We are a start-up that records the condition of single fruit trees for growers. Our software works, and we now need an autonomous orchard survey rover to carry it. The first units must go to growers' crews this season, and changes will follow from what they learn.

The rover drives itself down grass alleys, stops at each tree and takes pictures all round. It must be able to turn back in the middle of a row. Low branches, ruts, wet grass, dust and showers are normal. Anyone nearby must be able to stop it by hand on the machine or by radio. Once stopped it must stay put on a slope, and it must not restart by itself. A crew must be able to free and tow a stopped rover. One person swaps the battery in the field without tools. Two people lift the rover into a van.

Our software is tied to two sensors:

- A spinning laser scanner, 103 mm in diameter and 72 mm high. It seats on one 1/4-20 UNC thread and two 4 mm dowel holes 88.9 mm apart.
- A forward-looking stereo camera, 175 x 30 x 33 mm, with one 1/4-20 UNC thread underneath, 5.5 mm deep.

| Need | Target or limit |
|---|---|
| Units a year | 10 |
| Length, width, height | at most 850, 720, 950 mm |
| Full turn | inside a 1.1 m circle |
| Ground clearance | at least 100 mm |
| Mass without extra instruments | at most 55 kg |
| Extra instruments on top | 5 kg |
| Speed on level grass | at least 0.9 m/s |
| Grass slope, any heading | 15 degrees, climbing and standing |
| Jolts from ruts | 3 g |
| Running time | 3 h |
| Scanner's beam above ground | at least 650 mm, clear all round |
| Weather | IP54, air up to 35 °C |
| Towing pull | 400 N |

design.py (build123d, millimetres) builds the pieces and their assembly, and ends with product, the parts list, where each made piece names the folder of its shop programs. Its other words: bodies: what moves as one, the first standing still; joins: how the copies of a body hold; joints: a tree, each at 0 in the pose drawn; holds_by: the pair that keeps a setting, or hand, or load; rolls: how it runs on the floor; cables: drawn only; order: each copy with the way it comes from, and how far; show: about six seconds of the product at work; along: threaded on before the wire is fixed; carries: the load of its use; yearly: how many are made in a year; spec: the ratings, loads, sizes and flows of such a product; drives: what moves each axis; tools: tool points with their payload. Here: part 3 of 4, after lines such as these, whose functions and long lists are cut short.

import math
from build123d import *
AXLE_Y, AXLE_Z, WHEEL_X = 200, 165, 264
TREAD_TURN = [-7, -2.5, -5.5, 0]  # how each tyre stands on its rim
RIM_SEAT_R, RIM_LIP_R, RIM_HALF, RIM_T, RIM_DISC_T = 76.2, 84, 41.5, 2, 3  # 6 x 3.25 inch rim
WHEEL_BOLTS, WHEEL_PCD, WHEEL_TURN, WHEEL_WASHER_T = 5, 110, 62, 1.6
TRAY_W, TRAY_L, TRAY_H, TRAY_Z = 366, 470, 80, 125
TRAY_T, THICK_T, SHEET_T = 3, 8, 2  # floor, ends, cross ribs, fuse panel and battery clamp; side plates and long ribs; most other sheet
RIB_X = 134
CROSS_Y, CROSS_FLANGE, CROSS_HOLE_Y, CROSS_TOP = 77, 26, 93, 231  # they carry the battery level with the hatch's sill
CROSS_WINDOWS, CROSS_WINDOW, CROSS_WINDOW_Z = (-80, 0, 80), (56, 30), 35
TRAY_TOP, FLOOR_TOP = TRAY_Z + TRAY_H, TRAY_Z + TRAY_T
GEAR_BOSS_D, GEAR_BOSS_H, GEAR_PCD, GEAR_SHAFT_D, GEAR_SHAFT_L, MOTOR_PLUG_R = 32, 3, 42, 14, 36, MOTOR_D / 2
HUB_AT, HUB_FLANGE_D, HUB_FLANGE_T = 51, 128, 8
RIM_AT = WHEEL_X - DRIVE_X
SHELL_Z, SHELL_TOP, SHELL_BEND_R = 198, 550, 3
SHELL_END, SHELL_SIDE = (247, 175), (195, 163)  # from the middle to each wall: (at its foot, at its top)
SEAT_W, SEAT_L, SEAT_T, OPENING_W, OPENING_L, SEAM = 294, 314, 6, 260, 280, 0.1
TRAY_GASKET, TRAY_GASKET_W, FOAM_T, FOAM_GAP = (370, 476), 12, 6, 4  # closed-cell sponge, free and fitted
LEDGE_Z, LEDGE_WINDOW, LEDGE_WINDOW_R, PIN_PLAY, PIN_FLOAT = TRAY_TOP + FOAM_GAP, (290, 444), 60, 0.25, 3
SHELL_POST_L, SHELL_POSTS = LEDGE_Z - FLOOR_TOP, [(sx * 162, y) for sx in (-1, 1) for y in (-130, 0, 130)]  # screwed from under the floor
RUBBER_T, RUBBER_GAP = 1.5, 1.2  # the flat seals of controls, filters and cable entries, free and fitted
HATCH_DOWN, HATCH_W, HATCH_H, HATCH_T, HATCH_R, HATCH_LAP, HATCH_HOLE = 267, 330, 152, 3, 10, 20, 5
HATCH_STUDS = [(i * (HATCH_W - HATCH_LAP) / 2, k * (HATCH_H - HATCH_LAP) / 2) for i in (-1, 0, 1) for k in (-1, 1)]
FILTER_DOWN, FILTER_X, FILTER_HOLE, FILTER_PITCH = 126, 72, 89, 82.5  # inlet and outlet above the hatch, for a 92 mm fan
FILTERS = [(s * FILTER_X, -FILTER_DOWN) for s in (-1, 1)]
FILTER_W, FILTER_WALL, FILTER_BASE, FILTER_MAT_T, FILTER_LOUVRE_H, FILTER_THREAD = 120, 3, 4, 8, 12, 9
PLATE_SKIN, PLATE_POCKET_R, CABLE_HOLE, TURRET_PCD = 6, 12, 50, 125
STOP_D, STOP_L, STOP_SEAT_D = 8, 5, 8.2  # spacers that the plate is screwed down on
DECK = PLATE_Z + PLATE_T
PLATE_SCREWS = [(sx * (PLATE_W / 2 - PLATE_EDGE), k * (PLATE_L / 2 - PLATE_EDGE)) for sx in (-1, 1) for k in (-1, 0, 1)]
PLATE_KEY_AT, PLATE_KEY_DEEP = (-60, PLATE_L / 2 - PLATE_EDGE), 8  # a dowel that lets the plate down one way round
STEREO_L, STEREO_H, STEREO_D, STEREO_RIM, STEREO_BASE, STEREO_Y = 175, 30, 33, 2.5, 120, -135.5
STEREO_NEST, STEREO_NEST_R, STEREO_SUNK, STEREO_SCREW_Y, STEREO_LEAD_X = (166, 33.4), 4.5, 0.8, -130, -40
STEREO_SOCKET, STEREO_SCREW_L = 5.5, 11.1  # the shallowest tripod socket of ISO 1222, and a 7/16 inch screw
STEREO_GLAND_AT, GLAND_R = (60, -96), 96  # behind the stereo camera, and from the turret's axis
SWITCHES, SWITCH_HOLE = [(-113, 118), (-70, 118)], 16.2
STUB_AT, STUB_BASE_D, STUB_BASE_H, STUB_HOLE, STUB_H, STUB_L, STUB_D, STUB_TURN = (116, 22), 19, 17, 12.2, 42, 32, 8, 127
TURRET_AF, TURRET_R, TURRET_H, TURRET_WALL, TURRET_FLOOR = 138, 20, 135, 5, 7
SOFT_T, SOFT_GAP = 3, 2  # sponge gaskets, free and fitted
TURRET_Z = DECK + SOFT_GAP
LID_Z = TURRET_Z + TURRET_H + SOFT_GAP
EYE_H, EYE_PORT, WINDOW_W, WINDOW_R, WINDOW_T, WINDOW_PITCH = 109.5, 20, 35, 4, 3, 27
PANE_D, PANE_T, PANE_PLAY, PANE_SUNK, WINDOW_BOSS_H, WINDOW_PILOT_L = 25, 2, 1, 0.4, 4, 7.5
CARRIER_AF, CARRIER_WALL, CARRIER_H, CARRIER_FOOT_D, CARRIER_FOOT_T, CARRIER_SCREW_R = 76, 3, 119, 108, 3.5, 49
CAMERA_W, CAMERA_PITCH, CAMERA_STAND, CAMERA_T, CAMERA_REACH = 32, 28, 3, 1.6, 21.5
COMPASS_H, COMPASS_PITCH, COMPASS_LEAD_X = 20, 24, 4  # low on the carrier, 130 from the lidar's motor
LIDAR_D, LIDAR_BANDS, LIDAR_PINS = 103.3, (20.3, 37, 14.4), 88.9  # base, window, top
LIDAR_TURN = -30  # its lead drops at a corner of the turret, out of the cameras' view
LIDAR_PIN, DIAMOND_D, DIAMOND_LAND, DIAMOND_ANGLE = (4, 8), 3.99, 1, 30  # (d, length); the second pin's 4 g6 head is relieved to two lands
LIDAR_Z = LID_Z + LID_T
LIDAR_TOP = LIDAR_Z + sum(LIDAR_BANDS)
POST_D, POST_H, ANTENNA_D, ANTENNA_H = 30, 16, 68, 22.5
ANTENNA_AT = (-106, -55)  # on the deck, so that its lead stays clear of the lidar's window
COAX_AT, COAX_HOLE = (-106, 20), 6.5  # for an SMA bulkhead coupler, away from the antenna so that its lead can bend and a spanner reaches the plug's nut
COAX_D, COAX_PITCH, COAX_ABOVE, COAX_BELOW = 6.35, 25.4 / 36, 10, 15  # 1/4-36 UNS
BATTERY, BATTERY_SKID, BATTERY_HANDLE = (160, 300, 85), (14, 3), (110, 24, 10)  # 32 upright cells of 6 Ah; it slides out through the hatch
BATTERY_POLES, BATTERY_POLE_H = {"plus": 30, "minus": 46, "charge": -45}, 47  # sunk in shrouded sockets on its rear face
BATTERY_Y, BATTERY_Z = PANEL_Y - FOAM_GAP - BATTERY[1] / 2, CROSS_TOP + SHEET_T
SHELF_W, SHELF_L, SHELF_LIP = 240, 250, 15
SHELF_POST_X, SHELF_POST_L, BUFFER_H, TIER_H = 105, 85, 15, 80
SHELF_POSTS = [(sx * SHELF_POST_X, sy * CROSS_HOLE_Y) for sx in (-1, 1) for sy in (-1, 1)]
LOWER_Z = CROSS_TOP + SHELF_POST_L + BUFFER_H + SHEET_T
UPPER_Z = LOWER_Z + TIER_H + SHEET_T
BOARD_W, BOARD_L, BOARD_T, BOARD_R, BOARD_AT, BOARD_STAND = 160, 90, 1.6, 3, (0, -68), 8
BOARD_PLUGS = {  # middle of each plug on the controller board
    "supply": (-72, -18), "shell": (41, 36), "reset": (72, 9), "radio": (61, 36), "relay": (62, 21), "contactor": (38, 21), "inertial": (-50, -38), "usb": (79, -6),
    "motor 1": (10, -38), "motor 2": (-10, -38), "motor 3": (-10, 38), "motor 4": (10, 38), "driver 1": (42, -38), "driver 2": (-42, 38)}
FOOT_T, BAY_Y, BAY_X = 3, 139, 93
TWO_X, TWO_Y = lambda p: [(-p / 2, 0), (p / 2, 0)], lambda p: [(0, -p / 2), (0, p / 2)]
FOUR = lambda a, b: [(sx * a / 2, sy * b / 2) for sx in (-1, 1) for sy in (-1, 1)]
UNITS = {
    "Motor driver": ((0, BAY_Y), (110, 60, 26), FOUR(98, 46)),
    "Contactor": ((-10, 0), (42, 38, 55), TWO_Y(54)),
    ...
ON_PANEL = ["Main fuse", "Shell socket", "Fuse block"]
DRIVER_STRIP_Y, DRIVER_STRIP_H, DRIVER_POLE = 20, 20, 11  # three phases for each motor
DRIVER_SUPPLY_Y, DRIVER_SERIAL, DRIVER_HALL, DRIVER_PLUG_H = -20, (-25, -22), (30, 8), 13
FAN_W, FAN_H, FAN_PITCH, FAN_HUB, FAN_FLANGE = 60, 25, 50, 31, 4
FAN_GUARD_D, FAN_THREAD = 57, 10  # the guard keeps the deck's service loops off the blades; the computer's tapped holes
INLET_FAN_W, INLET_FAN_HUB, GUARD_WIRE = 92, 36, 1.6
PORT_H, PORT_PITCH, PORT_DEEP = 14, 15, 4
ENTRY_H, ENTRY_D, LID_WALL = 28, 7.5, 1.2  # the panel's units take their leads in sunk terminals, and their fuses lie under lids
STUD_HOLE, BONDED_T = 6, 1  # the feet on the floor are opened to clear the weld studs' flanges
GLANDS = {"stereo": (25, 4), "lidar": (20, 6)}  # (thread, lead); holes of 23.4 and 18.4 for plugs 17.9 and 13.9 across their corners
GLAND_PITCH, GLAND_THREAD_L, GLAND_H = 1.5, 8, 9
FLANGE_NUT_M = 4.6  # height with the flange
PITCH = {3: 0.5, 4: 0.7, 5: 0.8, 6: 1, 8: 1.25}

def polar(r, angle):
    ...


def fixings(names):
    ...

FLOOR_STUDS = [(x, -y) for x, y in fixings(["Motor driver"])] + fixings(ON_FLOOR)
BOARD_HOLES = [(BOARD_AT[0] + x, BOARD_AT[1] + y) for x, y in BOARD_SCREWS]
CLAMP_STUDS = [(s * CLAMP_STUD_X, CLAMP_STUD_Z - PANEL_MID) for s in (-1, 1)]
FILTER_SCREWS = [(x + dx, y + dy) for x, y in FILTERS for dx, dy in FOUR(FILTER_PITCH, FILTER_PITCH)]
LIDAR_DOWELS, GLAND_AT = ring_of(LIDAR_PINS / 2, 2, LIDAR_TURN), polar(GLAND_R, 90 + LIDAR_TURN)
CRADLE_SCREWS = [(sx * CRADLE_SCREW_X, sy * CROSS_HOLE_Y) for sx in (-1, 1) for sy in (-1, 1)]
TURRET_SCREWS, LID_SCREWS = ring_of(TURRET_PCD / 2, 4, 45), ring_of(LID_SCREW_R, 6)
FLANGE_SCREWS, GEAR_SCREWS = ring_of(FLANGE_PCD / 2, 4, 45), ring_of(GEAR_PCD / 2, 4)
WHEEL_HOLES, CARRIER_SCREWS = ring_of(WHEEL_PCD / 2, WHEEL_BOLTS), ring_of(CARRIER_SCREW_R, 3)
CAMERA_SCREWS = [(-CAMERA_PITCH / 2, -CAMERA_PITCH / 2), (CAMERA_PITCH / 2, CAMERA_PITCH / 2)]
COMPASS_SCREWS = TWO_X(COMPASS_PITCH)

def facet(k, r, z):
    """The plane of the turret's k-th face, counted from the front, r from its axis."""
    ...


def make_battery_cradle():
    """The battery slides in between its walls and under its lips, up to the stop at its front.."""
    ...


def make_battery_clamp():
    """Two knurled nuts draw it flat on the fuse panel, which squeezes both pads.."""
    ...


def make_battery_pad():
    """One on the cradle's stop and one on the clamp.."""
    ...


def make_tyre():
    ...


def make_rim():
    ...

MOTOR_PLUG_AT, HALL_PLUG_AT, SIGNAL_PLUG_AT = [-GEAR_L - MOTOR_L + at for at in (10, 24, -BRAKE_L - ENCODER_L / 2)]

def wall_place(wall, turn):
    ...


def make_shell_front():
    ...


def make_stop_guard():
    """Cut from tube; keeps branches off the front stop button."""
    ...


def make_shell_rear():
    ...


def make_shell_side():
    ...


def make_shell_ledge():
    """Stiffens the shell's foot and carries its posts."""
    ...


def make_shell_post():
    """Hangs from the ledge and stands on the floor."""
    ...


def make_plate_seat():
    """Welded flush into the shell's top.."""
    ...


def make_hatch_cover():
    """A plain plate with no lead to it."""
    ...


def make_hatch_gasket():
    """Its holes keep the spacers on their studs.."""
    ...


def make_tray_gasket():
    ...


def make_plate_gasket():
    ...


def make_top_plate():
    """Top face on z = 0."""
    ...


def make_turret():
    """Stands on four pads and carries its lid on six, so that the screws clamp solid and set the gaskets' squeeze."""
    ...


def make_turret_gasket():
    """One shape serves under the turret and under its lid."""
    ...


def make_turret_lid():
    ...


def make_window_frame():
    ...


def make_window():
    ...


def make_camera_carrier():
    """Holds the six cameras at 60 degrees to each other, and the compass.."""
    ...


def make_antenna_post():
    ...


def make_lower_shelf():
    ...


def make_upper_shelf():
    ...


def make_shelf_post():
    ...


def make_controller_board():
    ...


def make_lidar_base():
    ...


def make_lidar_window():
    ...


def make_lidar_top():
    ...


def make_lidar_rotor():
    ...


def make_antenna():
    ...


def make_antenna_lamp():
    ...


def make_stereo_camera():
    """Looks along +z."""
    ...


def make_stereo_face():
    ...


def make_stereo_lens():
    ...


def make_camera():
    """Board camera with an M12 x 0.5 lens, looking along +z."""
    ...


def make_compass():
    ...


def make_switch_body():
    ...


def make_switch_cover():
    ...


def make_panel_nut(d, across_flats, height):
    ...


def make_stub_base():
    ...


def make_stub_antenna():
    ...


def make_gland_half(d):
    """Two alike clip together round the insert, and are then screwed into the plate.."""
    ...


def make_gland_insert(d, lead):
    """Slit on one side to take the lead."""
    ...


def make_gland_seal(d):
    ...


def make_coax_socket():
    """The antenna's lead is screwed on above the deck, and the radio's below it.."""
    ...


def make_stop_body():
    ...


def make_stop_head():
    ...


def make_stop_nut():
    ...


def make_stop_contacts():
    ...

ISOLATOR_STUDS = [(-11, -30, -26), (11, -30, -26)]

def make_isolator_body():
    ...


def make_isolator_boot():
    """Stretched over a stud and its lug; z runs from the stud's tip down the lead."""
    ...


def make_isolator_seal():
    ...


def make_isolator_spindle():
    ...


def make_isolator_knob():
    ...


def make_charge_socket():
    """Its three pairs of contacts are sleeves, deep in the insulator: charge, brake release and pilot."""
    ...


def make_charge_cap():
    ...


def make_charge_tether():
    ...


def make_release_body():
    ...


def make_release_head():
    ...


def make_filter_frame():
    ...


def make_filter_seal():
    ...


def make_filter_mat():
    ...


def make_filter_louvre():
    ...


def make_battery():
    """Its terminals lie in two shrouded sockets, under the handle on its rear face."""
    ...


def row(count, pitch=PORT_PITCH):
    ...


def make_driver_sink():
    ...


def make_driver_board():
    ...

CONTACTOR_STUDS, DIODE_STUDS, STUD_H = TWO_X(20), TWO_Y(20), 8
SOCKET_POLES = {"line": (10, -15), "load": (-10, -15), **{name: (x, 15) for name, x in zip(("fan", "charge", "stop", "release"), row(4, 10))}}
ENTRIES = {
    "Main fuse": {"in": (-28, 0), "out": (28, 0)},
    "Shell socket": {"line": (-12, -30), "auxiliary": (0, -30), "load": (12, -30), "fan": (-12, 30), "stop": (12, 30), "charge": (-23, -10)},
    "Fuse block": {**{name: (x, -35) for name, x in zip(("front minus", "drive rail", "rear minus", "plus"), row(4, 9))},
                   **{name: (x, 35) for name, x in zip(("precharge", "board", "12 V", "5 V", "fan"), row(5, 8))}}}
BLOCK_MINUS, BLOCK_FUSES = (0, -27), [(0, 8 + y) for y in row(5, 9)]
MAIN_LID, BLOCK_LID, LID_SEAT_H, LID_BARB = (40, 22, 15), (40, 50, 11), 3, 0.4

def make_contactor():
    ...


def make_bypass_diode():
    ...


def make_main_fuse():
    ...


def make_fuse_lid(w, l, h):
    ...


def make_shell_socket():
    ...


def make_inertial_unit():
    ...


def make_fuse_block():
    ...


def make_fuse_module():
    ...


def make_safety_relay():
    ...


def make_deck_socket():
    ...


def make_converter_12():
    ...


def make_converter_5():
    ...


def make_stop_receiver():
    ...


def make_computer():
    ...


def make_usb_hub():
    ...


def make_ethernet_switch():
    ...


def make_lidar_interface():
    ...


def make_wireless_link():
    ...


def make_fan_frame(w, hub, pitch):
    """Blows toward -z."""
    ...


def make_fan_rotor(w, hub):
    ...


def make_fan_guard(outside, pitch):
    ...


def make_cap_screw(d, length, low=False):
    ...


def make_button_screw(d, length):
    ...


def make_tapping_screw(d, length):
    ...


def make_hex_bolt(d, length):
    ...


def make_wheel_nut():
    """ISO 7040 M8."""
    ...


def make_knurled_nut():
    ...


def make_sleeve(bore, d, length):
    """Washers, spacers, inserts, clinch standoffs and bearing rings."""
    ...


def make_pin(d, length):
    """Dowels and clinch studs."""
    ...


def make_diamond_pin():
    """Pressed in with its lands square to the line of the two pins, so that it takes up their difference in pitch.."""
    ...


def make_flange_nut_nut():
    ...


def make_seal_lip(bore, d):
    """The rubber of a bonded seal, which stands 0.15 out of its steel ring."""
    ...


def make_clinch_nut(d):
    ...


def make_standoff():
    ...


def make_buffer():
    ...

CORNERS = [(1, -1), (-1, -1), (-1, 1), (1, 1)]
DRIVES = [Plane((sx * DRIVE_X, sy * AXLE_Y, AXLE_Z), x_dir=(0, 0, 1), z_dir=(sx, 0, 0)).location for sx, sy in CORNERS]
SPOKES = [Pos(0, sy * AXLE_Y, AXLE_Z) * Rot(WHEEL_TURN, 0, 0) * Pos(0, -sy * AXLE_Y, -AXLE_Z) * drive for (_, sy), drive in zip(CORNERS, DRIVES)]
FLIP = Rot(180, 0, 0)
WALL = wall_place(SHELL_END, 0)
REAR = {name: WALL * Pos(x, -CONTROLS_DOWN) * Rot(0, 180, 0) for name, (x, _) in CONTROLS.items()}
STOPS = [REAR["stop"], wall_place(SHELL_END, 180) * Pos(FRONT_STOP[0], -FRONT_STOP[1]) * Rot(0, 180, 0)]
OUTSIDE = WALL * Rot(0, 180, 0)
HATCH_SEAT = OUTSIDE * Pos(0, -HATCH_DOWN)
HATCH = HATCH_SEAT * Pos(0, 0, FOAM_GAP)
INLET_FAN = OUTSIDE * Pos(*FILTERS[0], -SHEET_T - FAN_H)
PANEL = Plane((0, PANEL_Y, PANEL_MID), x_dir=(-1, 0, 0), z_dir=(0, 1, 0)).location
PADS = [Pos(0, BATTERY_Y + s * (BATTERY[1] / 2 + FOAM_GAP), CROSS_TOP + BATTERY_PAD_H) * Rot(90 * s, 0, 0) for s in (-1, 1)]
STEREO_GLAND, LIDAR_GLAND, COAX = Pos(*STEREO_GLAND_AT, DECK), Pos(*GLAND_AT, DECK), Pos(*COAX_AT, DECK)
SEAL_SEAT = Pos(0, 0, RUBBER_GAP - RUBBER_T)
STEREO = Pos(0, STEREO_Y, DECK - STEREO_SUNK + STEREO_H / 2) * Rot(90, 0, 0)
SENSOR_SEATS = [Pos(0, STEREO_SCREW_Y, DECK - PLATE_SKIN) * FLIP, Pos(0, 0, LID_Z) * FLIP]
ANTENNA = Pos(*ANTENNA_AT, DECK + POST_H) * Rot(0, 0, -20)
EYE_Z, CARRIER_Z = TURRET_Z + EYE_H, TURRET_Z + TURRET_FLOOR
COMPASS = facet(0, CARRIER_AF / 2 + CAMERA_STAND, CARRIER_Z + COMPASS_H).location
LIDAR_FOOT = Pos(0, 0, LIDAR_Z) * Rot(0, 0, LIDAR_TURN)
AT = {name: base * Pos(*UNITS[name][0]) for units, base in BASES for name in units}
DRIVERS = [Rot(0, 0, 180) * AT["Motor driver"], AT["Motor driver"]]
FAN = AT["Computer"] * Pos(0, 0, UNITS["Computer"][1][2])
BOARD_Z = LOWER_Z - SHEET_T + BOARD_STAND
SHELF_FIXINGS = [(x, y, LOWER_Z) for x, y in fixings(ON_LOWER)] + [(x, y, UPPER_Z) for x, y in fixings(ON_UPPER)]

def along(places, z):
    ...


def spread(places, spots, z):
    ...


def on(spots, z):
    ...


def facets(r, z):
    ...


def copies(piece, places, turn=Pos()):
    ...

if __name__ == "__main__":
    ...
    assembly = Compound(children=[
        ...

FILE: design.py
        *copies(make_rim(), along(SPOKES, RIM_AT)),  # Rim
        *copies(make_tyre(), [Pos(sx * WHEEL_X, sy * AXLE_Y, AXLE_Z) * Rot(a, 0, 0) for (sx, sy), a in zip(CORNERS, TREAD_TURN)], Rot(0, -90, 0)),  # Tyre
        *copies(make_hex_bolt(8, 35), spread(SPOKES, WHEEL_HOLES, HUB_AT + HUB_FLANGE_T + RIM_DISC_T)),  # Wheel bolt
        *copies(make_sleeve(8.4, 16, WHEEL_WASHER_T), spread(SPOKES, WHEEL_HOLES, HUB_AT), FLIP),  # Wheel washer
        *copies(make_wheel_nut(), spread(SPOKES, WHEEL_HOLES, HUB_AT - WHEEL_WASHER_T), FLIP),  # Wheel nut

        *copies(make_driver_sink(), DRIVERS),  # Driver heat sink
        *copies(make_driver_board(), DRIVERS),  # Motor driver
        AT["Contactor"] * make_contactor(),  # Contactor-1
        AT["Bypass diode"] * make_bypass_diode(),  # Bypass diode-1
        AT["Inertial unit"] * make_inertial_unit(),  # Inertial unit-1
        *copies(make_flange_nut_nut(), on(FLOOR_STUDS, FLOOR_TOP + FOOT_T)),  # Floor nut
        Pos(0, BATTERY_Y, CROSS_TOP) * make_battery_cradle(),  # Battery cradle-1
        *copies(make_button_screw(4, 8), on(CRADLE_SCREWS, BATTERY_Z)),  # Cradle screw
        *copies(make_battery_pad(), PADS),  # Battery pad
        Pos(0, BATTERY_Y, BATTERY_Z) * make_battery(),  # Battery-1
        PANEL * make_battery_clamp(),  # Battery clamp-1
        *copies(make_knurled_nut(), spread([PANEL], CLAMP_STUDS, TRAY_T)),  # Clamp nut
        AT["Main fuse"] * make_main_fuse(),  # Main fuse-1
        AT["Main fuse"] * Pos(0, 0, UNITS["Main fuse"][1][2]) * make_fuse_lid(*MAIN_LID),  # Main fuse lid-1
        AT["Shell socket"] * make_shell_socket(),  # Shell socket-1
        AT["Fuse block"] * make_fuse_block(),  # Fuse block-1
        AT["Fuse block"] * Pos(*BLOCK_FUSES[2], UNITS["Fuse block"][1][2]) * make_fuse_lid(*BLOCK_LID),  # Fuse block lid-1
        *copies(make_cap_screw(3, 8), spread([PANEL], fixings(ON_PANEL), FOOT_T)),  # Panel screw

        *copies(make_shelf_post(), on(SHELF_POSTS, CROSS_TOP)),  # Shelf post
        *copies(make_buffer(), on(SHELF_POSTS, CROSS_TOP + SHELF_POST_L)),  # Shelf buffer
        Pos(0, 0, LOWER_Z) * make_lower_shelf(),  # Lower shelf-1
        *copies(make_standoff(), on(SHELF_POSTS, LOWER_Z)),  # Shelf standoff

        Pos(0, 0, UPPER_Z) * make_upper_shelf(),  # Upper shelf-1
        *copies(make_cap_screw(4, 10), on(SHELF_POSTS, UPPER_Z)),  # Shelf screw
        *copies(make_clinch_nut(3), [Pos(x, y, z - SHEET_T) for x, y, z in SHELF_FIXINGS], FLIP),  # Shelf nut
        *copies(make_cap_screw(3, 8), [Pos(x, y, z + FOOT_T) for x, y, z in SHELF_FIXINGS]),  # Unit screw
        *copies(make_sleeve(3, 4.2, BOARD_STAND), on(BOARD_HOLES, LOWER_Z - SHEET_T)),  # Board standoff
        Pos(*BOARD_AT, BOARD_Z) * make_controller_board(),  # Controller board-1
        *copies(make_cap_screw(3, 8), on(BOARD_HOLES, BOARD_Z + BOARD_T)),  # Board screw
        AT["Safety relay"] * make_safety_relay(),  # Safety relay-1
        AT["12 V converter"] * make_converter_12(),  # 12 V converter-1
        AT["12 V fuse module"] * make_fuse_module(),  # 12 V fuse module-1
        AT["5 V converter"] * make_converter_5(),  # 5 V converter-1
        AT["Stop receiver"] * make_stop_receiver(),  # Stop receiver-1
        AT["Deck socket"] * make_deck_socket(),  # Deck socket-1
        AT["Computer"] * make_computer(),  # Computer-1
        AT["USB hub"] * make_usb_hub(),  # USB hub-1
        AT["Ethernet switch"] * make_ethernet_switch(),  # Ethernet switch-1
        AT["Lidar interface"] * make_lidar_interface(),  # Lidar interface-1
        AT["Wireless link"] * make_wireless_link(),  # Wireless link-1
        FAN * make_fan_frame(FAN_W, FAN_HUB, FAN_PITCH),  # Fan frame-1
        FAN * make_fan_rotor(FAN_W, FAN_HUB),  # Fan rotor-1
        FAN * Pos(0, 0, FAN_H + GUARD_WIRE) * make_fan_guard(FAN_GUARD_D, FAN_PITCH),  # Fan guard-1
        *copies(make_cap_screw(4, 35), spread([FAN], FOUR(FAN_PITCH, FAN_PITCH), FAN_H + GUARD_WIRE)),  # Fan screw

        wall_place(SHELL_END, 180) * make_shell_front(),  # Shell front-1
        WALL * make_shell_rear(),  # Shell rear-1
        *copies(make_shell_side(), [wall_place(SHELL_SIDE, a) for a in (-90, 90)]),  # Shell side
        Pos(0, 0, LEDGE_Z) * make_shell_ledge(),  # Shell ledge-1
        Pos(0, 0, SHELL_TOP) * make_plate_seat(),  # Plate seat-1
        Pos(0, 0, LEDGE_Z - FOAM_T) * make_tray_gasket(),  # Tray gasket-1
        *copies(make_pin(5, 12), on(SHELL_POSTS, LEDGE_Z + SHEET_T), FLIP),  # Shell stud
        *copies(make_shell_post(), on(SHELL_POSTS, FLOOR_TOP)),  # Shell post
        *copies(make_sleeve(8.25, 11, BONDED_T), on(SHELL_POSTS, TRAY_Z), FLIP),  # Shell seal ring
        *copies(make_seal_lip(6.7, 8.25), on(SHELL_POSTS, TRAY_Z), FLIP),  # Shell seal lip
        *copies(make_button_screw(6, 16), on(SHELL_POSTS, TRAY_Z - BONDED_T), FLIP),  # Shell screw
        STOPS[1] * make_stop_guard(),  # Stop guard-1
        *copies(make_stop_body(), STOPS),  # Stop button
        *copies(make_stop_head(), STOPS),  # Stop head
        *copies(make_sleeve(22, 28, RUBBER_T), STOPS, SEAL_SEAT),  # Stop seal
        *copies(make_stop_nut(), STOPS),  # Stop nut
        *copies(make_stop_contacts(), STOPS),  # Stop contacts
        REAR["isolator"] * make_isolator_body(),  # Isolator-1
        *copies(make_isolator_boot(), [REAR["isolator"] * Pos(*p) for p in ISOLATOR_STUDS], Rot(90, 0, 0)),  # Isolator boot
        REAR["isolator"] * Pos(0, 0, -SHEET_T - RUBBER_GAP) * make_isolator_seal(),  # Isolator seal-1
        REAR["isolator"] * FLIP * make_panel_nut(22, 27, 5),  # Isolator nut-1
        REAR["isolator"] * make_isolator_spindle(),  # Isolator spindle-1
        REAR["isolator"] * make_isolator_knob(),  # Isolator knob-1
        REAR["charge"] * make_charge_socket(),  # Charge socket-1
        REAR["charge"] * Pos(0, 0, -SHEET_T - RUBBER_GAP) * make_sleeve(20, 25, RUBBER_T),  # Charge socket seal-1
        REAR["charge"] * FLIP * make_panel_nut(20, 23, 2),  # Charge socket nut-1
        REAR["charge"] * make_charge_cap(),  # Charge socket cap-1
        REAR["charge"] * make_charge_tether(),  # Charge socket tether-1
        REAR["release"] * make_release_body(),  # Release button-1
        REAR["release"] * make_release_head(),  # Release head-1
        REAR["release"] * SEAL_SEAT * make_sleeve(19, 21.4, RUBBER_T),  # Release seal-1
        REAR["release"] * Pos(0, 0, -SHEET_T) * make_panel_nut(19, 22, 3),  # Release nut-1

        *copies(make_pin(4, 16), spread([HATCH_SEAT], HATCH_STUDS, -SHEET_T)),  # Hatch stud
        HATCH_SEAT * make_hatch_gasket(),  # Hatch gasket-1
        *copies(make_sleeve(4.3, STOP_D, FOAM_GAP), spread([HATCH_SEAT], HATCH_STUDS, 0)),  # Hatch spacer
        HATCH * make_hatch_cover(),  # Hatch cover-1
        *copies(make_knurled_nut(), spread([HATCH], HATCH_STUDS, HATCH_T)),  # Hatch nut
        *copies(make_filter_frame(), spread([OUTSIDE], FILTERS, 0)),  # Filter frame
        *copies(make_filter_seal(), spread([OUTSIDE], FILTERS, 0), SEAL_SEAT),  # Filter seal
        *copies(make_filter_mat(), spread([OUTSIDE], FILTERS, FILTER_BASE)),  # Filter mat
        *copies(make_filter_louvre(), spread([OUTSIDE], FILTERS, FILTER_BASE + FILTER_MAT_T)),  # Filter louvre
        INLET_FAN * make_fan_frame(INLET_FAN_W, INLET_FAN_HUB, FILTER_PITCH),  # Inlet fan frame-1
        INLET_FAN * make_fan_rotor(INLET_FAN_W, INLET_FAN_HUB),  # Inlet fan rotor-1
        INLET_FAN * make_fan_guard(FILTER_HOLE, FILTER_PITCH),  # Finger guard-1
        *copies(make_cap_screw(4, 35), spread([INLET_FAN], FOUR(FILTER_PITCH, FILTER_PITCH), -GUARD_WIRE), FLIP),  # Inlet screw
        *copies(make_cap_screw(4, 10), spread([OUTSIDE], FILTER_SCREWS[4:], -SHEET_T), FLIP),  # Outlet screw

        Pos(0, 0, SHELL_TOP) * make_plate_gasket(),  # Plate gasket-1
        Pos(*PLATE_KEY_AT, SHELL_TOP - SEAT_T) * make_pin(4, 16),  # Plate dowel-1
        Pos(0, 0, DECK) * make_top_plate(),  # Top plate-1
        *copies(make_sleeve(4.3, STOP_D, STOP_L), on(PLATE_SCREWS, SHELL_TOP)),  # Plate spacer
        *copies(make_sleeve(5.6, 7, BONDED_T), on(PLATE_SCREWS, DECK)),  # Plate seal ring
        *copies(make_seal_lip(4.5, 5.6), on(PLATE_SCREWS, DECK)),  # Plate seal lip
        *copies(make_cap_screw(4, 25, low=True), on(PLATE_SCREWS, DECK + BONDED_T)),  # Plate screw
        STEREO * make_stereo_camera(),  # Stereo camera-1
        STEREO * Pos(0, 0, STEREO_D / 2) * make_stereo_face(),  # Stereo face-1
        *copies(make_stereo_lens(), spread([STEREO], TWO_X(STEREO_BASE), STEREO_D / 2)),  # Stereo lens
        *copies(make_sleeve(8.25, 11, BONDED_T), SENSOR_SEATS),  # Sensor seal ring
        *copies(make_seal_lip(6.7, 8.25), SENSOR_SEATS),  # Sensor seal lip
        SENSOR_SEATS[0] * Pos(0, 0, BONDED_T) * make_button_screw(6.35, STEREO_SCREW_L),  # Stereo screw-1
        SENSOR_SEATS[1] * Pos(0, 0, BONDED_T) * make_button_screw(6.35, 12.7),  # Sensor screw-1
        *copies(make_gland_half(GLANDS["stereo"][0]), [STEREO_GLAND * Rot(0, 0, a) for a in (0, 180)]),  # Stereo gland half
        STEREO_GLAND * make_gland_insert(*GLANDS["stereo"]),  # Stereo gland insert-1
        STEREO_GLAND * SEAL_SEAT * make_gland_seal(GLANDS["stereo"][0]),  # Stereo gland seal-1
        *copies(make_switch_body(), on(SWITCHES, DECK)),  # Deck switch
        *copies(make_switch_cover(), on(SWITCHES, DECK)),  # Switch cover
        *copies(make_sleeve(16, 24, RUBBER_T), on(SWITCHES, DECK), SEAL_SEAT),  # Switch seal
        *copies(make_panel_nut(16, 19, 3), on(SWITCHES, DECK - PLATE_SKIN)),  # Switch nut
        Pos(*STUB_AT, DECK) * make_stub_base(),  # Stop antenna base-1
        Pos(*STUB_AT, DECK) * SEAL_SEAT * make_sleeve(12, 16.4, RUBBER_T),  # Stop antenna seal-1
        Pos(*STUB_AT, DECK) * Rot(0, 0, STUB_TURN) * make_stub_antenna(),  # Stop antenna-1
        Pos(*STUB_AT, DECK - PLATE_SKIN) * make_panel_nut(12, 16, 4),  # Stop antenna nut-1
        *copies(make_gland_half(GLANDS["lidar"][0]), [LIDAR_GLAND * Rot(0, 0, LIDAR_TURN + a) for a in (0, 180)]),  # Lidar gland half
        LIDAR_GLAND * make_gland_insert(*GLANDS["lidar"]),  # Lidar gland insert-1
        LIDAR_GLAND * SEAL_SEAT * make_gland_seal(GLANDS["lidar"][0]),  # Lidar gland seal-1

        *copies(make_turret_gasket(), [Pos(0, 0, DECK), Pos(0, 0, LID_Z - SOFT_T)]),  # Turret gasket
        Pos(0, 0, TURRET_Z) * make_turret(),  # Turret-1
        *copies(make_sleeve(5, 6, -10), on(TURRET_SCREWS, DECK), FLIP),  # Turret insert
        *copies(make_cap_screw(5, 16), on(TURRET_SCREWS, DECK - PLATE_SKIN), FLIP),  # Turret screw
        Pos(0, 0, CARRIER_Z) * make_camera_carrier(),  # Camera carrier-1
        *copies(make_tapping_screw(2.9, 9.5), on(CARRIER_SCREWS, CARRIER_Z + CARRIER_FOOT_T)),  # Carrier screw
        *copies(make_camera(), facets(CARRIER_AF / 2 + CAMERA_STAND, EYE_Z)),  # Camera
        COMPASS * make_compass(),  # Compass-1
        *copies(make_tapping_screw(2.2, 6.5), spread(facets(CARRIER_AF / 2 + CAMERA_STAND, EYE_Z), CAMERA_SCREWS, CAMERA_T) + spread([COMPASS], COMPASS_SCREWS, CAMERA_T)),  # Camera screw
        *copies(make_window(), facets(TURRET_AF / 2 - PANE_SUNK, EYE_Z)),  # Window
        *copies(make_window_frame(), facets(TURRET_AF / 2, EYE_Z)),  # Window frame
        *copies(make_tapping_screw(2.2, 9.5), spread(facets(TURRET_AF / 2, EYE_Z), FOUR(WINDOW_PITCH, WINDOW_PITCH), WINDOW_T)),  # Window screw
        *copies(make_sleeve(3, 4, -6), on(LID_SCREWS, LID_Z)),  # Lid insert
        Pos(0, 0, LID_Z) * make_turret_lid(),  # Turret lid-1
        *copies(make_button_screw(3, 10), on(LID_SCREWS, LIDAR_Z)),  # Lid screw
        COAX * make_coax_socket(),  # Antenna socket-1
        COAX * SEAL_SEAT * make_sleeve(COAX_D, 9.4, RUBBER_T),  # Antenna socket seal-1
        COAX * Pos(0, 0, -PLATE_SKIN) * make_panel_nut(COAX_D, 8, 2),  # Antenna socket nut-1
        Pos(*LIDAR_DOWELS[0], LID_Z) * make_pin(*LIDAR_PIN),  # Lidar dowel-1
        Pos(*LIDAR_DOWELS[1], LID_Z) * Rot(0, 0, LIDAR_TURN) * make_diamond_pin(),  # Diamond pin-1
        LIDAR_FOOT * make_lidar_base(),  # Lidar base-1
        Pos(0, 0, LIDAR_Z + LIDAR_BANDS[0]) * make_lidar_window(),  # Lidar window-1
        Pos(0, 0, LIDAR_Z + LIDAR_BANDS[0]) * make_lidar_rotor(),  # Lidar rotor-1
        Pos(0, 0, LIDAR_TOP - LIDAR_BANDS[2]) * make_lidar_top(),  # Lidar top-1
        Pos(*ANTENNA_AT, DECK) * make_antenna_post(),  # Antenna post-1
        ANTENNA * make_antenna(),  # Antenna-1
        ANTENNA * make_antenna_lamp(),  # Antenna lamp-1
    ])


# Harness

def lead(d, colour, *corners):
    """A cable on the body, along straight runs joined by bends of three and a half diameters."""
    corners = [Vector(p) for p in corners]
    ways = [(b - a).normalized() for a, b in zip(corners, corners[1:])]
    marks = [(corners[0], ways[0])]
    for corner, before, after in zip(corners[1:], ways, ways[1:]):
        cut = 3.5 * d * math.tan(math.radians(before.get_angle(after) / 2))
        marks += [(corner - before * cut, before), (corner + after * cut, after)]
    marks.append((corners[-1], ways[-1]))
    kept = [m for m, following in zip(marks, marks[1:] + [None]) if not following or (following[0] - m[0]).dot(m[1]) > 1]
    return {"d": d, "finish": colour + " rubber", "through": [["body", [round(v, 2) for v in p], [round(v, 4) for v in way]] for p, way in kept]}


def spot(place, x, y, z):
    return (place * Pos(x, y, z)).position


def level(p, z):
    return Vector(p).X, Vector(p).Y, z


def over(d, colour, a, z, b, *between):
    """Straight up or down from a to height z, across at that height, and straight up or down to b."""
    return lead(d, colour, a, level(a, z), *[(x, y, z) for x, y in between], level(b, z), b)


def top_port(name, x, y):
    return spot(AT[name], x, y, UNITS[name][1][2] - PORT_DEEP)


def side_port(name, x, side, out=25):
    """From inside the socket to a point in front of it."""
    y = UNITS[name][1][1] / 2
    return [spot(AT[name], x, side * (y - PORT_DEEP), PORT_H), spot(AT[name], x, side * (y + out), PORT_H)]


def stud(name, place):
    return spot(AT[name], *place, UNITS[name][1][2] + STUD_H)


def lug(name, place, angle):
    """On a stud's side, where a ring lug leaves it."""
    x, y = polar(4, angle)
    return spot(AT[name], place[0] + x, place[1] + y, UNITS[name][1][2] + STUD_H / 2)


def plug(name):
    return Vector(BOARD_AT[0] + BOARD_PLUGS[name][0], BOARD_AT[1] + BOARD_PLUGS[name][1], BOARD_Z + BOARD_T)


def entry(name, which):
    """At the bottom of a sunk terminal."""
    (x, y), (w, l, _) = ENTRIES[name][which], UNITS[name][1]
    return spot(AT[name], min(max(x, PORT_DEEP - w / 2), w / 2 - PORT_DEEP), min(max(y, PORT_DEEP - l / 2), l / 2 - PORT_DEEP), ENTRY_H)


def supply(k, sign):
    return spot(DRIVERS[k], -sign * DRIVER_POLE / 2, DRIVER_SUPPLY_Y, DRIVER_PLUG_H)


def from_battery(name, y):
    """Out of its socket, in a loop that lets the plug be pulled and laid aside."""
    x, z = BATTERY_POLES[name], BATTERY_Z + BATTERY_POLE_H
    return [(x, BATTERY_Y + BATTERY[1] / 2 - PORT_DEEP, z), (x, y, z)]


def from_wall(name, x, y, z, down=30):
    return [spot(REAR[name], x, y, z), spot(REAR[name], x, y - down, z)]


def power_leads():
    """The contactor and its diode lie between the cross ribs, and their leads pass the ribs' windows."""
    low, high = FLOOR_TOP + CROSS_WINDOW_Z, FLOOR_TOP + UNITS["Contactor"][1][2] + STUD_H / 2
    fuse_in, fuse_out = [entry("Main fuse", which) for which in ("in", "out")]
    line, auxiliary, load, charge = [entry("Shell socket", which) for which in ("line", "auxiliary", "load", "charge")]
    plus, rear, rail, front = [entry("Fuse block", which) for which in ("plus", "rear minus", "drive rail", "front minus")]
    minus, anode = top_port("Fuse block", *BLOCK_MINUS), lug("Bypass diode", DIODE_STUDS[1], 90)
    return [
        lead(7, "red", *from_battery("plus", 175), (62, fuse_in.Y, fuse_in.Z), fuse_in),
        lead(7, "black", *from_battery("minus", 192), (minus.X, 192, minus.Z), minus),
        lead(5, "black", *from_battery("charge", 175), (-20, 175, charge.Z), (-20, charge.Y, charge.Z), charge),
        lead(7, "red", fuse_out, level(line, fuse_out.Z), line),
        lead(7, "red", load, level(load, low), (-78, 45, low), (-62, 0, high), lug("Contactor", CONTACTOR_STUDS[0], 180)),
        over(6, "red", auxiliary, low + 8, plus),
        *[lead(6, "red", lug("Contactor", CONTACTOR_STUDS[1], 90 * s), (0, 35 * s, high), (supply(s > 0, 1).X, 62 * s, low + 3), level(supply(s > 0, 1), low + 3), supply(s > 0, 1)) for s in (-1, 1)],
        *[over(6, "red", stud("Contactor", a), z, stud("Bypass diode", b)) for a, b, z in zip(CONTACTOR_STUDS, DIODE_STUDS, (224, 213))],
        lead(6, "red", anode, (anode.X, 40, anode.Z), (70, 68, low), level(rail, low), rail),
        over(6, "black", rear, low, supply(1, -1)),
        over(6, "black", front, low, supply(0, -1), (88, 70), (95, -45), (supply(0, -1).X, -45)),
    ]


def shell_leads():
    """They leave with the shell, and end in one plug that is mated through the hatch; they pass above and beside the battery's way."""
    def to_socket(name, y, z):
        end = top_port("Shell socket", *SOCKET_POLES[name])
        return [(end.X, y, z), (end.X, y, end.Z), end]
    load, line = [from_wall("isolator", *p, 36) for p in ISOLATOR_STUDS]
    fan = [spot(INLET_FAN, 30, -INLET_FAN_W / 2 - out, 2) for out in (0, 16)]
    return [
        lead(7, "red", *line, *to_socket("line", 190, 300)),
        lead(7, "red", *load, *to_socket("load", 190, 300)),
        lead(6, "black", spot(REAR["charge"], 0, 0, -SHEET_T - 8.5), *from_wall("charge", 0, 0, -42, 75), *to_socket("charge", 168, 335)),
        lead(4, "yellow", *from_wall("stop", 0, -19, -39, 25), *to_socket("stop", 165, 375)),
        lead(4, "yellow", *[spot(STOPS[1], 0, y, -24) for y in (-19, -50)], (-150, -150, 430), (-150, 183, 450), (-40, 183, 450), *[spot(STOPS[0], 0, y, -24) for y in (-50, -19)]),
        lead(3, "grey", spot(REAR["release"], 0, 0, -30), *from_wall("release", 0, 0, -44, 55), *to_socket("release", 160, 385)),
        lead(3, "red", *fan, *to_socket("fan", 178, 335)),
    ]


def drive_leads():
    """They climb the sides, clear of the battery and the fuses."""
    leads = []
    for k, ((sx, sy), drive) in enumerate(zip(CORNERS, DRIVES)):
        power, hall, signal = [spot(drive, MOTOR_PLUG_R - PORT_DEEP, 0, at - THICK_T) for at in (MOTOR_PLUG_AT, HALL_PLUG_AT, SIGNAL_PLUG_AT)]
        driver, socket, side, z = DRIVERS[sy > 0], plug(f"motor {k + 1}"), (sx * RIB_X, sy * 168), LOWER_Z + (68 if sy > 0 else 40)
        phases = spot(driver, 1.5 * sx * sy * DRIVER_POLE, DRIVER_STRIP_Y, DRIVER_STRIP_H)
        leads += [lead(5, "black", phases, level(phases, 168), *[(sx * 56, phases.Y, h) for h in (168, 207)], level(power, 207), power),
                  over(3, "grey", spot(driver, sx * sy * DRIVER_HALL[0], DRIVER_HALL[1], DRIVER_PLUG_H), 200, hall),
                  lead(4, "grey", signal, level(signal, 214), (*side, 214), (*side, z), level(socket, z), socket)]
    front, rear = [spot(place, *DRIVER_SERIAL, DRIVER_PLUG_H) for place in DRIVERS]
    coil = top_port("Contactor", 0, -12)
    return leads + [
        round_shelf(3, "grey", front, 215, (92, -135), LOWER_Z + 34, plug("driver 1")),
        lead(3, "grey", rear, level(rear, 163), (-64, 105, 163), (-64, 50, 163), (-124, 62, 200), (-124, 62, LOWER_Z + 62), level(plug("driver 2"), LOWER_Z + 62), plug("driver 2")),
        lead(4, "grey", coil, level(coil, 202), (30, -40, 202), (124, -25, 202), (124, -25, LOWER_Z + 62), level(plug("contactor"), LOWER_Z + 62), plug("contactor")),
        over(3, "grey", top_port("Inertial unit", 0, 0), LOWER_Z + 34, plug("inertial")),
    ]


def round_shelf(d, colour, a, z_a, side, z_b, b):
    """From one shelf to the other, close to their edge, so that the shell's ledge passes."""
    return lead(d, colour, a, level(a, z_a), (*side, z_a), (*side, z_b), level(b, z_b), b)


def shelf_leads():
    fuse, lower, upper = lambda which: entry("Fuse block", which), lambda h: LOWER_Z + h, lambda h: UPPER_Z + h
    twelve = [top_port("12 V fuse module", x, 0) for x in row(5, 12)]
    mains, board, hub, net, _, _, fan = [side_port("Computer", x, -1, 38) for x in row(7)]
    hub_data, hub_power = [top_port("USB hub", x, 0) for x in row(9)[::8]]
    switch = [side_port("Ethernet switch", x, 1, out) for x, out in zip(row(3), (20, 32, 18))]
    usb, edge = plug("usb") + (0, 0, 3), SHELF_W / 2 + 7
    return [
        over(3, "red", fuse("fan"), lower(2), entry("Shell socket", "fan")),
        over(4, "black", fuse("5 V"), lower(34), top_port("5 V converter", 0, 15), (20, 128)),
        over(4, "black", fuse("12 V"), lower(45), top_port("12 V converter", 0, 30), (0, 122)),
        over(4, "black", fuse("board"), lower(51), plug("supply"), (108, 60)),
        over(3, "red", fuse("precharge"), lower(57), plug("contactor") + (4, 0, 0), (112, 50)),
        over(6, "yellow", entry("Shell socket", "stop"), lower(73), plug("shell"), (-70, 110)),
        over(6, "yellow", top_port("Safety relay", 35, -30), lower(42), plug("relay")),
        round_shelf(4, "yellow", plug("radio"), lower(52), (edge, -50), upper(41), top_port("Stop receiver", 0, -15)),
        round_shelf(3, "grey", plug("reset"), lower(28), (-edge, -45), upper(41), top_port("Deck socket", 0, -10)),
        over(5, "black", top_port("12 V converter", 0, -30), lower(51), twelve[0]),
        *[round_shelf(3, "black", source, lower(38 - 4 * k), (edge, 44 + 10 * k), upper(60 - 6 * k), top_port(name, 0, -15))
          for k, (source, name) in enumerate(zip(twelve[2:], ("Ethernet switch", "Lidar interface", "Wireless link")))],
        round_shelf(4, "black", top_port("5 V converter", 0, -15), lower(62), (edge, 20), upper(41), hub_power),
        lead(4, "black", twelve[1], level(twelve[1], lower(73)), (55, 60, lower(73)), (55, -80, lower(73)), level(mains[1], lower(62)), *mains[::-1]),
        lead(3, "black", usb, usb + (25, 0, 0), level(usb + (25, 0, 0), lower(56)), level(board[1], lower(56)), *board[::-1]),
        lead(3, "black", hub_data, level(hub_data, upper(58)), (hub_data.X, -110, upper(58)), level(hub[1], upper(58)), *hub[::-1]),
        lead(4, "blue", *switch[0], level(switch[0][1], upper(81)), (-70, -110, upper(81)), level(net[1], upper(81)), *net[::-1]),
        lead(4, "blue", *switch[2], side_port("Lidar interface", 0, 1, 18)[1], side_port("Lidar interface", 0, 1)[0]),
        lead(4, "blue", *switch[1], *side_port("Wireless link", 0, 1, 32)[::-1]),
        lead(2, "red", spot(FAN, 20, -FAN_W / 2, 2), (20, fan[1].Y + 22, upper(50)), level(fan[1] + (0, 22, 0), upper(50)), fan[1] + (0, 22, 0), fan[0]),
    ]


def deck_leads():
    """All but the one from the antenna to its socket end on the upper shelf, in sight from above; with their service loops the plate can lie aside on the shell's rim while they are plugged."""
    button, stereo = [side_port("Computer", x, -1, 38) for x in row(7)[4:6]]
    box, receiver, socket = top_port("Lidar interface", 0, 15), top_port("Stop receiver", 0, 15), top_port("Deck socket", 0, 10)
    outlet, back = spot(LIDAR_FOOT, 0, LIDAR_D / 2 + 6, 10), spot(STEREO, STEREO_LEAD_X, 0, -STEREO_D / 2)
    antenna, puck = top_port("Wireless link", 0, 15), ANTENNA.position + (0, ANTENNA_D / 2 - 7, 6.5)
    return [
        lead(GLANDS["stereo"][1], "black", back, back + (0, 19, 0), (*STEREO_GLAND_AT, DECK + 26), (*STEREO_GLAND_AT, 538), (100, -20, 538), (100, -20, 508),
             (100, stereo[1].Y, 508), level(stereo[1], 508), *stereo[::-1]),
        lead(3, "grey", (*SWITCHES[1], DECK - 24), (*SWITCHES[1], 520), (-75, -130, 520), level(button[1], 520), *button[::-1]),
        lead(3, "grey", (*SWITCHES[0], DECK - 24), (*SWITCHES[0], 500), (SWITCHES[0][0], -110, 500), (SWITCHES[0][0], -110, 470), level(socket, 470), socket),
        lead(3, "black", (*STUB_AT, DECK - 14), (*STUB_AT, 505), (STUB_AT[0], -110, 505), (STUB_AT[0], -110, 470), level(receiver, 470), receiver),
        lead(GLANDS["lidar"][1], "black", outlet, (*GLAND_AT, outlet.Z), (*GLAND_AT, 530), (110, 112, 530), (110, 112, 484), level(box, 484), box),
        lead(3, "black", puck, puck + (0, 0, -12), puck + (0, 24, -12), puck + (0, 24, 12), (*COAX_AT, puck.Z + 12), spot(COAX, 0, 0, COAX_ABOVE - 2)),
        lead(3, "black", spot(COAX, 0, 0, 2 - COAX_BELOW), (*COAX_AT, 510), (COAX_AT[0], -110, 510), (75, -110, 510), level(antenna, 510), antenna),
    ]


def turret_leads():
    """Down the turret's middle, with a service loop toward the front."""
    loop = lambda start, z, port: [level(start, z), (port.X, -88, z), (port.X, -88, 502), level(port, 502), port]
    hub, leads = [top_port("USB hub", x, 0) for x in row(7)], []
    for k, port in zip((4, 5, 3, 0, 2, 1), hub):
        back, inner = [facet(k, r, EYE_Z).origin for r in (CARRIER_AF / 2 + CAMERA_STAND - 4, 17)]
        leads.append(lead(3, "black", back, inner, *loop(inner, 542 if inner.Y < 0 else 530, port)))
    compass, inner = [spot(COMPASS, COMPASS_LEAD_X, 0, z) for z in (0, -35)]
    return leads + [lead(3, "grey", compass, inner, *loop(inner, 536, hub[6]))]

# Parts list

def made(name, material, finish, **more):
    return {name: {"folder": name.lower().replace(" ", "_"), "material": material, "finish": finish, **more}}


def bought(name, what, material, finish, grams, **more):
    return {name: {"bought": what, "material": material, "finish": finish, "grams": grams, **more}}


def thread(d, start, end, at=(0, 0), male=False, pitch=None):
    return {"male": male, "d": d, "pitch": pitch or PITCH[d], "from": [*at, start], "to": [*at, end]}


SHEET, BAR, BARE, BLACK = "aluminium 5052-H32", "aluminium 6061-T6", "aluminium", "black anodised"
GEARMOTOR = "planetary gear motor 52 mm, brushless with Hall sensors, 24 V 125 W, 50:1, 60 rpm, 14 N m, 14 mm shaft, with spring brake and quadrature encoder of 100 pulses a turn"
WHEEL = "pneumatic lug wheel 13 x 5.00-6 on a steel rim, 5 bolts on 110"
LIDAR = "lidar, 16 channels, with its brushless spin motor, 12 V 8 W, Ethernet"
STEREO_UNIT = "stereo camera, 120 mm baseline, USB 3, 5 V 2 W"
DRIVER = "dual brushless motor driver 24 V, 2 x 25 A, Hall inputs, regenerative with over-voltage cut-back, settable current limit, serial link that reports the currents"
STOP = "emergency stop button 22 mm, 40 mm head, twist release, 2 NC, IP65"
ISOLATOR = "battery isolator switch 48 V 100 A with knob and terminal boots, IP66"
RELEASE = "momentary push button 19 mm, flush, 24 V 3 A, IP65"
DECK_SWITCH = "momentary push switch 16 mm, 24 V 3 A, IP67, with clear flap and panel seal"
CHARGE = "sealed charging socket M20, 6 shrouded female contacts, 48 V 10 A, IP67, with tethered screw cap"
VENT, PUCK = "drain and breather vent M12 x 1.5, IP66", "puck antenna 2.4 GHz with status lamp, M6 stud"
FILTER, INLET_FAN_UNIT = "louvred air vent with filter mat for a 92 mm fan, IP55", "axial fan 92 x 92 x 25 with ribbed corners, 24 V 4 W, 87 m3/h"
INBOARD_BEARING = "ball bearing 6905-2RS, 25 x 42 x 9"
FAN_UNIT, STUB = "axial fan 60 x 60 x 25 with ribbed corners, 12 V, 38 m3/h", "angled stub antenna 868 MHz on a sealed M12 base"
SPLIT_GLANDS = {name: f"split cable gland M{d} x 1.5 for a made-up lead of {lead} mm, nylon, with slit insert and strain relief, IP66" for name, (d, lead) in GLANDS.items()}
COUPLER = "SMA bulkhead coupler, 50 ohm, with panel seal, IP67"
MAIN_FUSE = "MAXI blade fuse 70 A in a touch-proof holder with lid"
FUSE_BLOCK = "touch-proof blade fuse block with lid and 100 A negative bus: four ways of 7.5, 5, 2 and 1 A on one feed, and one of 2 A on its own"
SEAL_M4, SEAL_M6 = "bonded seal M4, 4.5 x 7 x 1, nitrile", "bonded seal M6, 6.7 x 11 x 1, nitrile, 400 bar"
UNC = 25.4 / 20

PIECES = {
    **made("Tray floor", SHEET, BARE), **made("Tray end", SHEET, BARE), **made("Drive side plate", BAR, BARE), **made("Long rib", BAR, BARE), **made("Lift bar", BAR, BARE),
    **made("Cross rib", SHEET, BARE), **made("Battery cradle", SHEET, BARE), **made("Battery clamp", SHEET, BARE),
    **made("Battery pad", "foam", "black foam"),
    **made("Motor flange", BAR, BLACK), **made("Bearing housing", BAR, BLACK), **made("Hub", BAR, BLACK),
    **made("Axle", "steel C45", "blackened steel"), **made("Seal spacer", "stainless steel 420", "stainless steel"),
    **made("Bearing sleeve", BAR, BARE), **made("End washer", "steel C45", "black zinc flake"),
    **made("Shell front", SHEET, BARE), **made("Stop guard", BAR, BARE), **made("Shell rear", SHEET, BARE), **made("Shell side", SHEET, BARE), **made("Shell ledge", SHEET, BARE), **made("Plate seat", BAR, BARE),
    **made("Tray gasket", "foam", "black foam"), **made("Plate gasket", "foam", "black foam"), **made("Top plate", BAR, "polished aluminium"),
    **made("Turret", "PA12", "#26262b plastic"), **made("Turret gasket", "foam", "black foam"), **made("Turret lid", BAR, BLACK), **made("Camera carrier", "PA12", "black plastic"),
    **made("Window frame", "acrylic", "#121214 plastic"), **made("Antenna post", BAR, BARE),
    **made("Lower shelf", SHEET, BARE), **made("Upper shelf", SHEET, BARE), **made("Shelf post", BAR, BARE), **made("Controller board", "FR4", "green plastic"),
    **made("Fuse panel", SHEET, BARE), **made("Shell post", BAR, BARE), **made("Hatch cover", SHEET, BARE), **made("Hatch gasket", "foam", "black foam"),

    **bought("Gearbox", GEARMOTOR, "steel", "steel", 720, threads=[thread(5, 0, -10, p) for p in GEAR_SCREWS]),
    **bought("Motor", GEARMOTOR, "steel", "black paint", 820), **bought("Motor brake", GEARMOTOR, "steel", "zinc steel", 150),
    **bought("Motor encoder", GEARMOTOR, "PBT", "black plastic", 22), **bought("Gearbox shaft", GEARMOTOR, "steel C45", "steel", 58),
    **bought("Tyre", WHEEL, "rubber", "#262628 rubber", 1900), **bought("Rim", WHEEL, "steel", "black paint", 1100),
    **bought("Gearbox key", "parallel key DIN6885 A 5 x 5 x 28, steel C45", "steel C45", "bright steel", 5.3),
    **bought("Hub key", "parallel key DIN6885 A 6 x 6 x 25, steel C45", "steel C45", "bright steel", 6.7),
    **bought("Circlip", "bore circlip DIN 472 42 x 1.75, groove 44.5 x 1.85", "spring steel", "blackened spring steel", 5.4),
    **bought("Inboard bearing inner ring", INBOARD_BEARING, "steel", "steel", 15), **bought("Inboard bearing outer ring", INBOARD_BEARING, "steel", "steel", 27),
    **bought("Lip seal", "rotary shaft seal 25 x 35 x 7, type AS, nbr", "rubber", "black rubber", 7),
    **bought("Battery", "lithium iron phosphate battery 25.6 V 24 Ah with 75 A BMS protection, thermistor, handle, a touch-proof 100 A socket and a charge port with blocking diode, fused at 10 A", "ABS", "#1f4f9a plastic", 5600),
    **bought("Driver heat sink", DRIVER, "aluminium", BARE, 110), **bought("Motor driver", DRIVER, "FR4", "black plastic", 70),
    **bought("Contactor", "contactor 24 V coil, 80 A, with mirror contact", "PBT", "black plastic", 190), **bought("Bypass diode", "Schottky diode module 100 V 60 A", "PBT", "black plastic", 35),
    **bought("Main fuse", MAIN_FUSE, "PBT", "black plastic", 70), **bought("Main fuse lid", MAIN_FUSE, "PC", "clear", 3.5),
    **bought("Shell socket", "keyed touch-proof connector socket, 2 x 100 A and 14 x 10 A", "PC", "grey plastic", 130), **bought("Deck socket", "keyed connector socket, 2 x 5 A", "PA6", "grey plastic", 15),
    **bought("Safety relay", "safety relay 18 to 32 V 2 W, two channels, cross-short detection, monitored reset, 2 NO 6 A", "PC", "yellow plastic", 180),
    **bought("Inertial unit", "inertial measurement unit 5 V, I2C", "aluminium", "orange paint", 55),
    **bought("Fuse block", FUSE_BLOCK, "PBT", "black plastic", 150), **bought("Fuse block lid", FUSE_BLOCK, "PC", "clear", 5),
    **bought("12 V fuse module", "power distribution module 12 V 10 A, four ways on resettable fuses of 4 A and 3 x 1.5 A", "PA6", "green plastic", 40),
    **bought("12 V converter", "DC-DC converter 24 V to 12 V 10 A", "aluminium", BARE, 280), **bought("5 V converter", "DC-DC converter 24 V to 5 V 5 A", "ABS", "black plastic", 80),
    **bought("Stop receiver", "radio stop receiver 24 V, two safety relays 5 A", "ABS", "yellow plastic", 70),
    **bought("Computer", "embedded graphics computer 12 V 30 W with solid-state drive", "aluminium", "dark grey paint", 800, threads=[thread(4, 48, 48 - FAN_THREAD, p) for p in FOUR(FAN_PITCH, FAN_PITCH)]),
    **bought("USB hub", "USB 3 hub, 7 ports, 5 V", "aluminium", "black paint", 120), **bought("Ethernet switch", "Ethernet switch, 3 ports, 12 V 3 W", "steel", "blue paint", 120),
    **bought("Lidar interface", "lidar interface box 12 V", "ABS", "grey plastic", 90), **bought("Wireless link", "wireless Ethernet bridge 2.4 GHz, 12 V 4 W", "ABS", "white plastic", 80),
    **bought("Fan frame", FAN_UNIT, "PBT", "black plastic", 38), **bought("Fan rotor", FAN_UNIT, "PBT", "dark grey plastic", 26),
    **bought("Inlet fan frame", INLET_FAN_UNIT, "PBT", "black plastic", 55), **bought("Inlet fan rotor", INLET_FAN_UNIT, "PBT", "dark grey plastic", 40),
    **bought("Finger guard", "wire finger guard 92 mm, holes 82.5", "steel", "nickel", 20), **bought("Fan guard", "wire finger guard 60 mm, holes 50", "steel", "nickel", 10),
    **bought("Filter frame", FILTER, "ABS", "grey plastic", 50, threads=[thread(4, 0, FILTER_THREAD, p) for p in FOUR(FILTER_PITCH, FILTER_PITCH)]),
    **bought("Filter louvre", FILTER, "ABS", "grey plastic", 45), **bought("Filter mat", FILTER, "felt", "white plastic", 4), **bought("Filter seal", FILTER, "rubber", "black rubber", 3),
    **bought("Shelf buffer", "rubber buffer mount 15 x 15 M4, two studs 10 mm", "steel and rubber", "black", 8, threads=[thread(4, 0, -10, male=True), thread(4, BUFFER_H, BUFFER_H + 10, male=True)]),
    **bought("Shelf standoff", "hexagon standoff M4 x 80, female-female, 7 across flats, brass", "brass", "brass", 27, threads=[thread(4, 0, 10), thread(4, TIER_H, TIER_H - 10)]),
    **bought("Stop button", STOP, "PA6", "yellow plastic", 14, threads=[thread(22, -13, -2, male=True, pitch=1.5)]), **bought("Stop head", STOP, "PA6", "red plastic", 14),
    **bought("Stop nut", STOP, "PA6", "grey plastic", 4, threads=[thread(22, -2, -8, pitch=1.5)]), **bought("Stop contacts", STOP, "PA6", "grey plastic", 28),
    **bought("Isolator", ISOLATOR, "PA6", "black plastic", 110, threads=[thread(22, -2, 10, male=True, pitch=1.5)]), **bought("Isolator knob", ISOLATOR, "PA6", "red plastic", 8),
    **bought("Isolator spindle", ISOLATOR, "PA6", "black plastic", 3), **bought("Isolator nut", ISOLATOR, "PA6", "black plastic", 4, threads=[thread(22, 0, -5, pitch=1.5)]),
    **bought("Charge socket", CHARGE, "zinc", "nickel", 19, threads=[thread(20, -2, 11, male=True, pitch=1)]), **bought("Charge socket nut", CHARGE, "brass", "nickel", 2.4, threads=[thread(20, 0, -2, pitch=1)]),
    **bought("Charge socket cap", CHARGE, "PA6", "black plastic", 2, threads=[thread(20, 3, 11, pitch=1)]),
    **bought("Charge socket tether", CHARGE, "rubber", "black rubber", 0.4), **bought("Charge socket seal", CHARGE, "rubber", "black rubber", 0.3),
    **bought("Stop seal", STOP, "rubber", "black rubber", 0.4), **bought("Isolator seal", ISOLATOR, "rubber", "black rubber", 2), **bought("Isolator boot", ISOLATOR, "rubber", "red rubber", 1.4),
    **bought("Release button", RELEASE, "stainless steel", "stainless steel", 21.6, threads=[thread(19, -1, -16, male=True, pitch=1)]), **bought("Release head", RELEASE, "stainless steel", "stainless steel", 3.6),
    **bought("Release nut", RELEASE, "brass", "nickel", 3, threads=[thread(19, 0, -3, pitch=1)]), **bought("Release seal", RELEASE, "rubber", "black rubber", 0.14),
    **bought("Vent", VENT, "PA6", "black plastic", 2, threads=[thread(12, 0, -10, male=True, pitch=1.5)]), **bought("Vent nut", VENT, "PA6", "black plastic", 1, threads=[thread(12, 0, -5, pitch=1.5)]),
    **bought("Stereo camera", STEREO_UNIT, "aluminium", BARE, 140,
             threads=[{"male": False, "d": 6.35, "pitch": UNC, "from": [0, -STEREO_H / 2, STEREO_Y - STEREO_SCREW_Y], "to": [0, STEREO_SOCKET - STEREO_H / 2, STEREO_Y - STEREO_SCREW_Y]}]),
    **bought("Stereo face", STEREO_UNIT, "acrylic", "black plastic", 15), **bought("Stereo lens", STEREO_UNIT, "glass", "#3a2f2c plastic", 0.4),
    **bought("Sensor screw", "button head screw 1/4-20 UNC x 1/2", "stainless steel", "stainless steel", 4.6, threads=[thread(6.35, 0, -12.7, male=True, pitch=UNC)]),
    **bought("Stereo screw", "button head screw 1/4-20 UNC x 7/16", "stainless steel", "stainless steel", 4.2, threads=[thread(6.35, 0, -STEREO_SCREW_L, male=True, pitch=UNC)]),
    **bought("Plate screw", "low head cap screw DIN 7984 M4 x 25", "stainless steel", "stainless steel", 3.1, threads=[thread(4, 0, -25, male=True)]),
    **bought("Shell pin", "shouldered locating pin, 8 mm tapered head, 4 m6 shank", "stainless steel", "stainless steel", 5.6),
    **bought("Diamond pin", "diamond locating pin 4 x 8, g6 head with lands of 1, m6 shank", "stainless steel", "stainless steel", 0.7),
    **bought("Shell seal ring", SEAL_M6, "stainless steel", "stainless steel", 0.32), **bought("Shell seal lip", SEAL_M6, "rubber", "black rubber", 0.023),
    **bought("Sensor seal ring", SEAL_M6, "zinc steel", "zinc steel", 0.32), **bought("Sensor seal lip", SEAL_M6, "rubber", "black rubber", 0.023),
    **bought("Plate seal ring", SEAL_M4, "stainless steel", "stainless steel", 0.11), **bought("Plate seal lip", SEAL_M4, "rubber", "black rubber", 0.012),
    **bought("Plate spacer", "aluminium round spacer M4 x 5, plain, outside 8", "aluminium", BARE, 0.48),
    **bought("Hatch spacer", "aluminium round spacer M4 x 4, plain, outside 8", "aluminium", BARE, 0.39),
    **bought("Floor stud", "weld stud M4 x 10, ISO 13918 PT, aluminium AlMg3", "aluminium 5052-H32", BARE, 0.36, threads=[thread(4, 2, 10, male=True)]),
    **bought("Floor nut", "serrated flange nut M4, class 8, zinc plated", "steel, class 8", "zinc steel", 1.46, threads=[thread(4, 0, FLANGE_NUT_M)]),
    **bought("Antenna socket", COUPLER, "brass", "nickel", 7, threads=[thread(COAX_D, 0, -COAX_BELOW, male=True, pitch=COAX_PITCH)]),
    **bought("Antenna socket nut", COUPLER, "brass", "nickel", 0.4, threads=[thread(COAX_D, 0, -2, pitch=COAX_PITCH)]), **bought("Antenna socket seal", COUPLER, "rubber", "black rubber", 0.07),
    **bought("Deck switch", DECK_SWITCH, "PA6", "black plastic", 18, threads=[thread(16, 0, -14, male=True, pitch=1)]), **bought("Switch cover", DECK_SWITCH, "PC", "clear", 6),
    **bought("Switch nut", DECK_SWITCH, "brass", "nickel", 3, threads=[thread(16, 0, -3, pitch=1)]), **bought("Switch seal", DECK_SWITCH, "rubber", "black rubber", 0.45),
    **bought("Stop antenna base", STUB, "PA6", "#2a55b8 plastic", 9, threads=[thread(12, 0, -14, male=True, pitch=1)]), **bought("Stop antenna", STUB, "TPU", "#2b2d33 plastic", 6),
    **bought("Stop antenna nut", STUB, "brass", "nickel", 3.6, threads=[thread(12, 0, -4, pitch=1)]), **bought("Stop antenna seal", STUB, "rubber", "black rubber", 0.18),
    **bought("Stereo gland half", SPLIT_GLANDS["stereo"], "PA6", "black plastic", 4.7, threads=[thread(GLANDS["stereo"][0], 0, -GLAND_THREAD_L, male=True, pitch=GLAND_PITCH)]),
    **bought("Stereo gland insert", SPLIT_GLANDS["stereo"], "rubber", "black rubber", 2.5), **bought("Stereo gland seal", SPLIT_GLANDS["stereo"], "rubber", "black rubber", 0.5),
    **bought("Lidar gland half", SPLIT_GLANDS["lidar"], "PA6", "black plastic", 3.7, threads=[thread(GLANDS["lidar"][0], 0, -GLAND_THREAD_L, male=True, pitch=GLAND_PITCH)]),
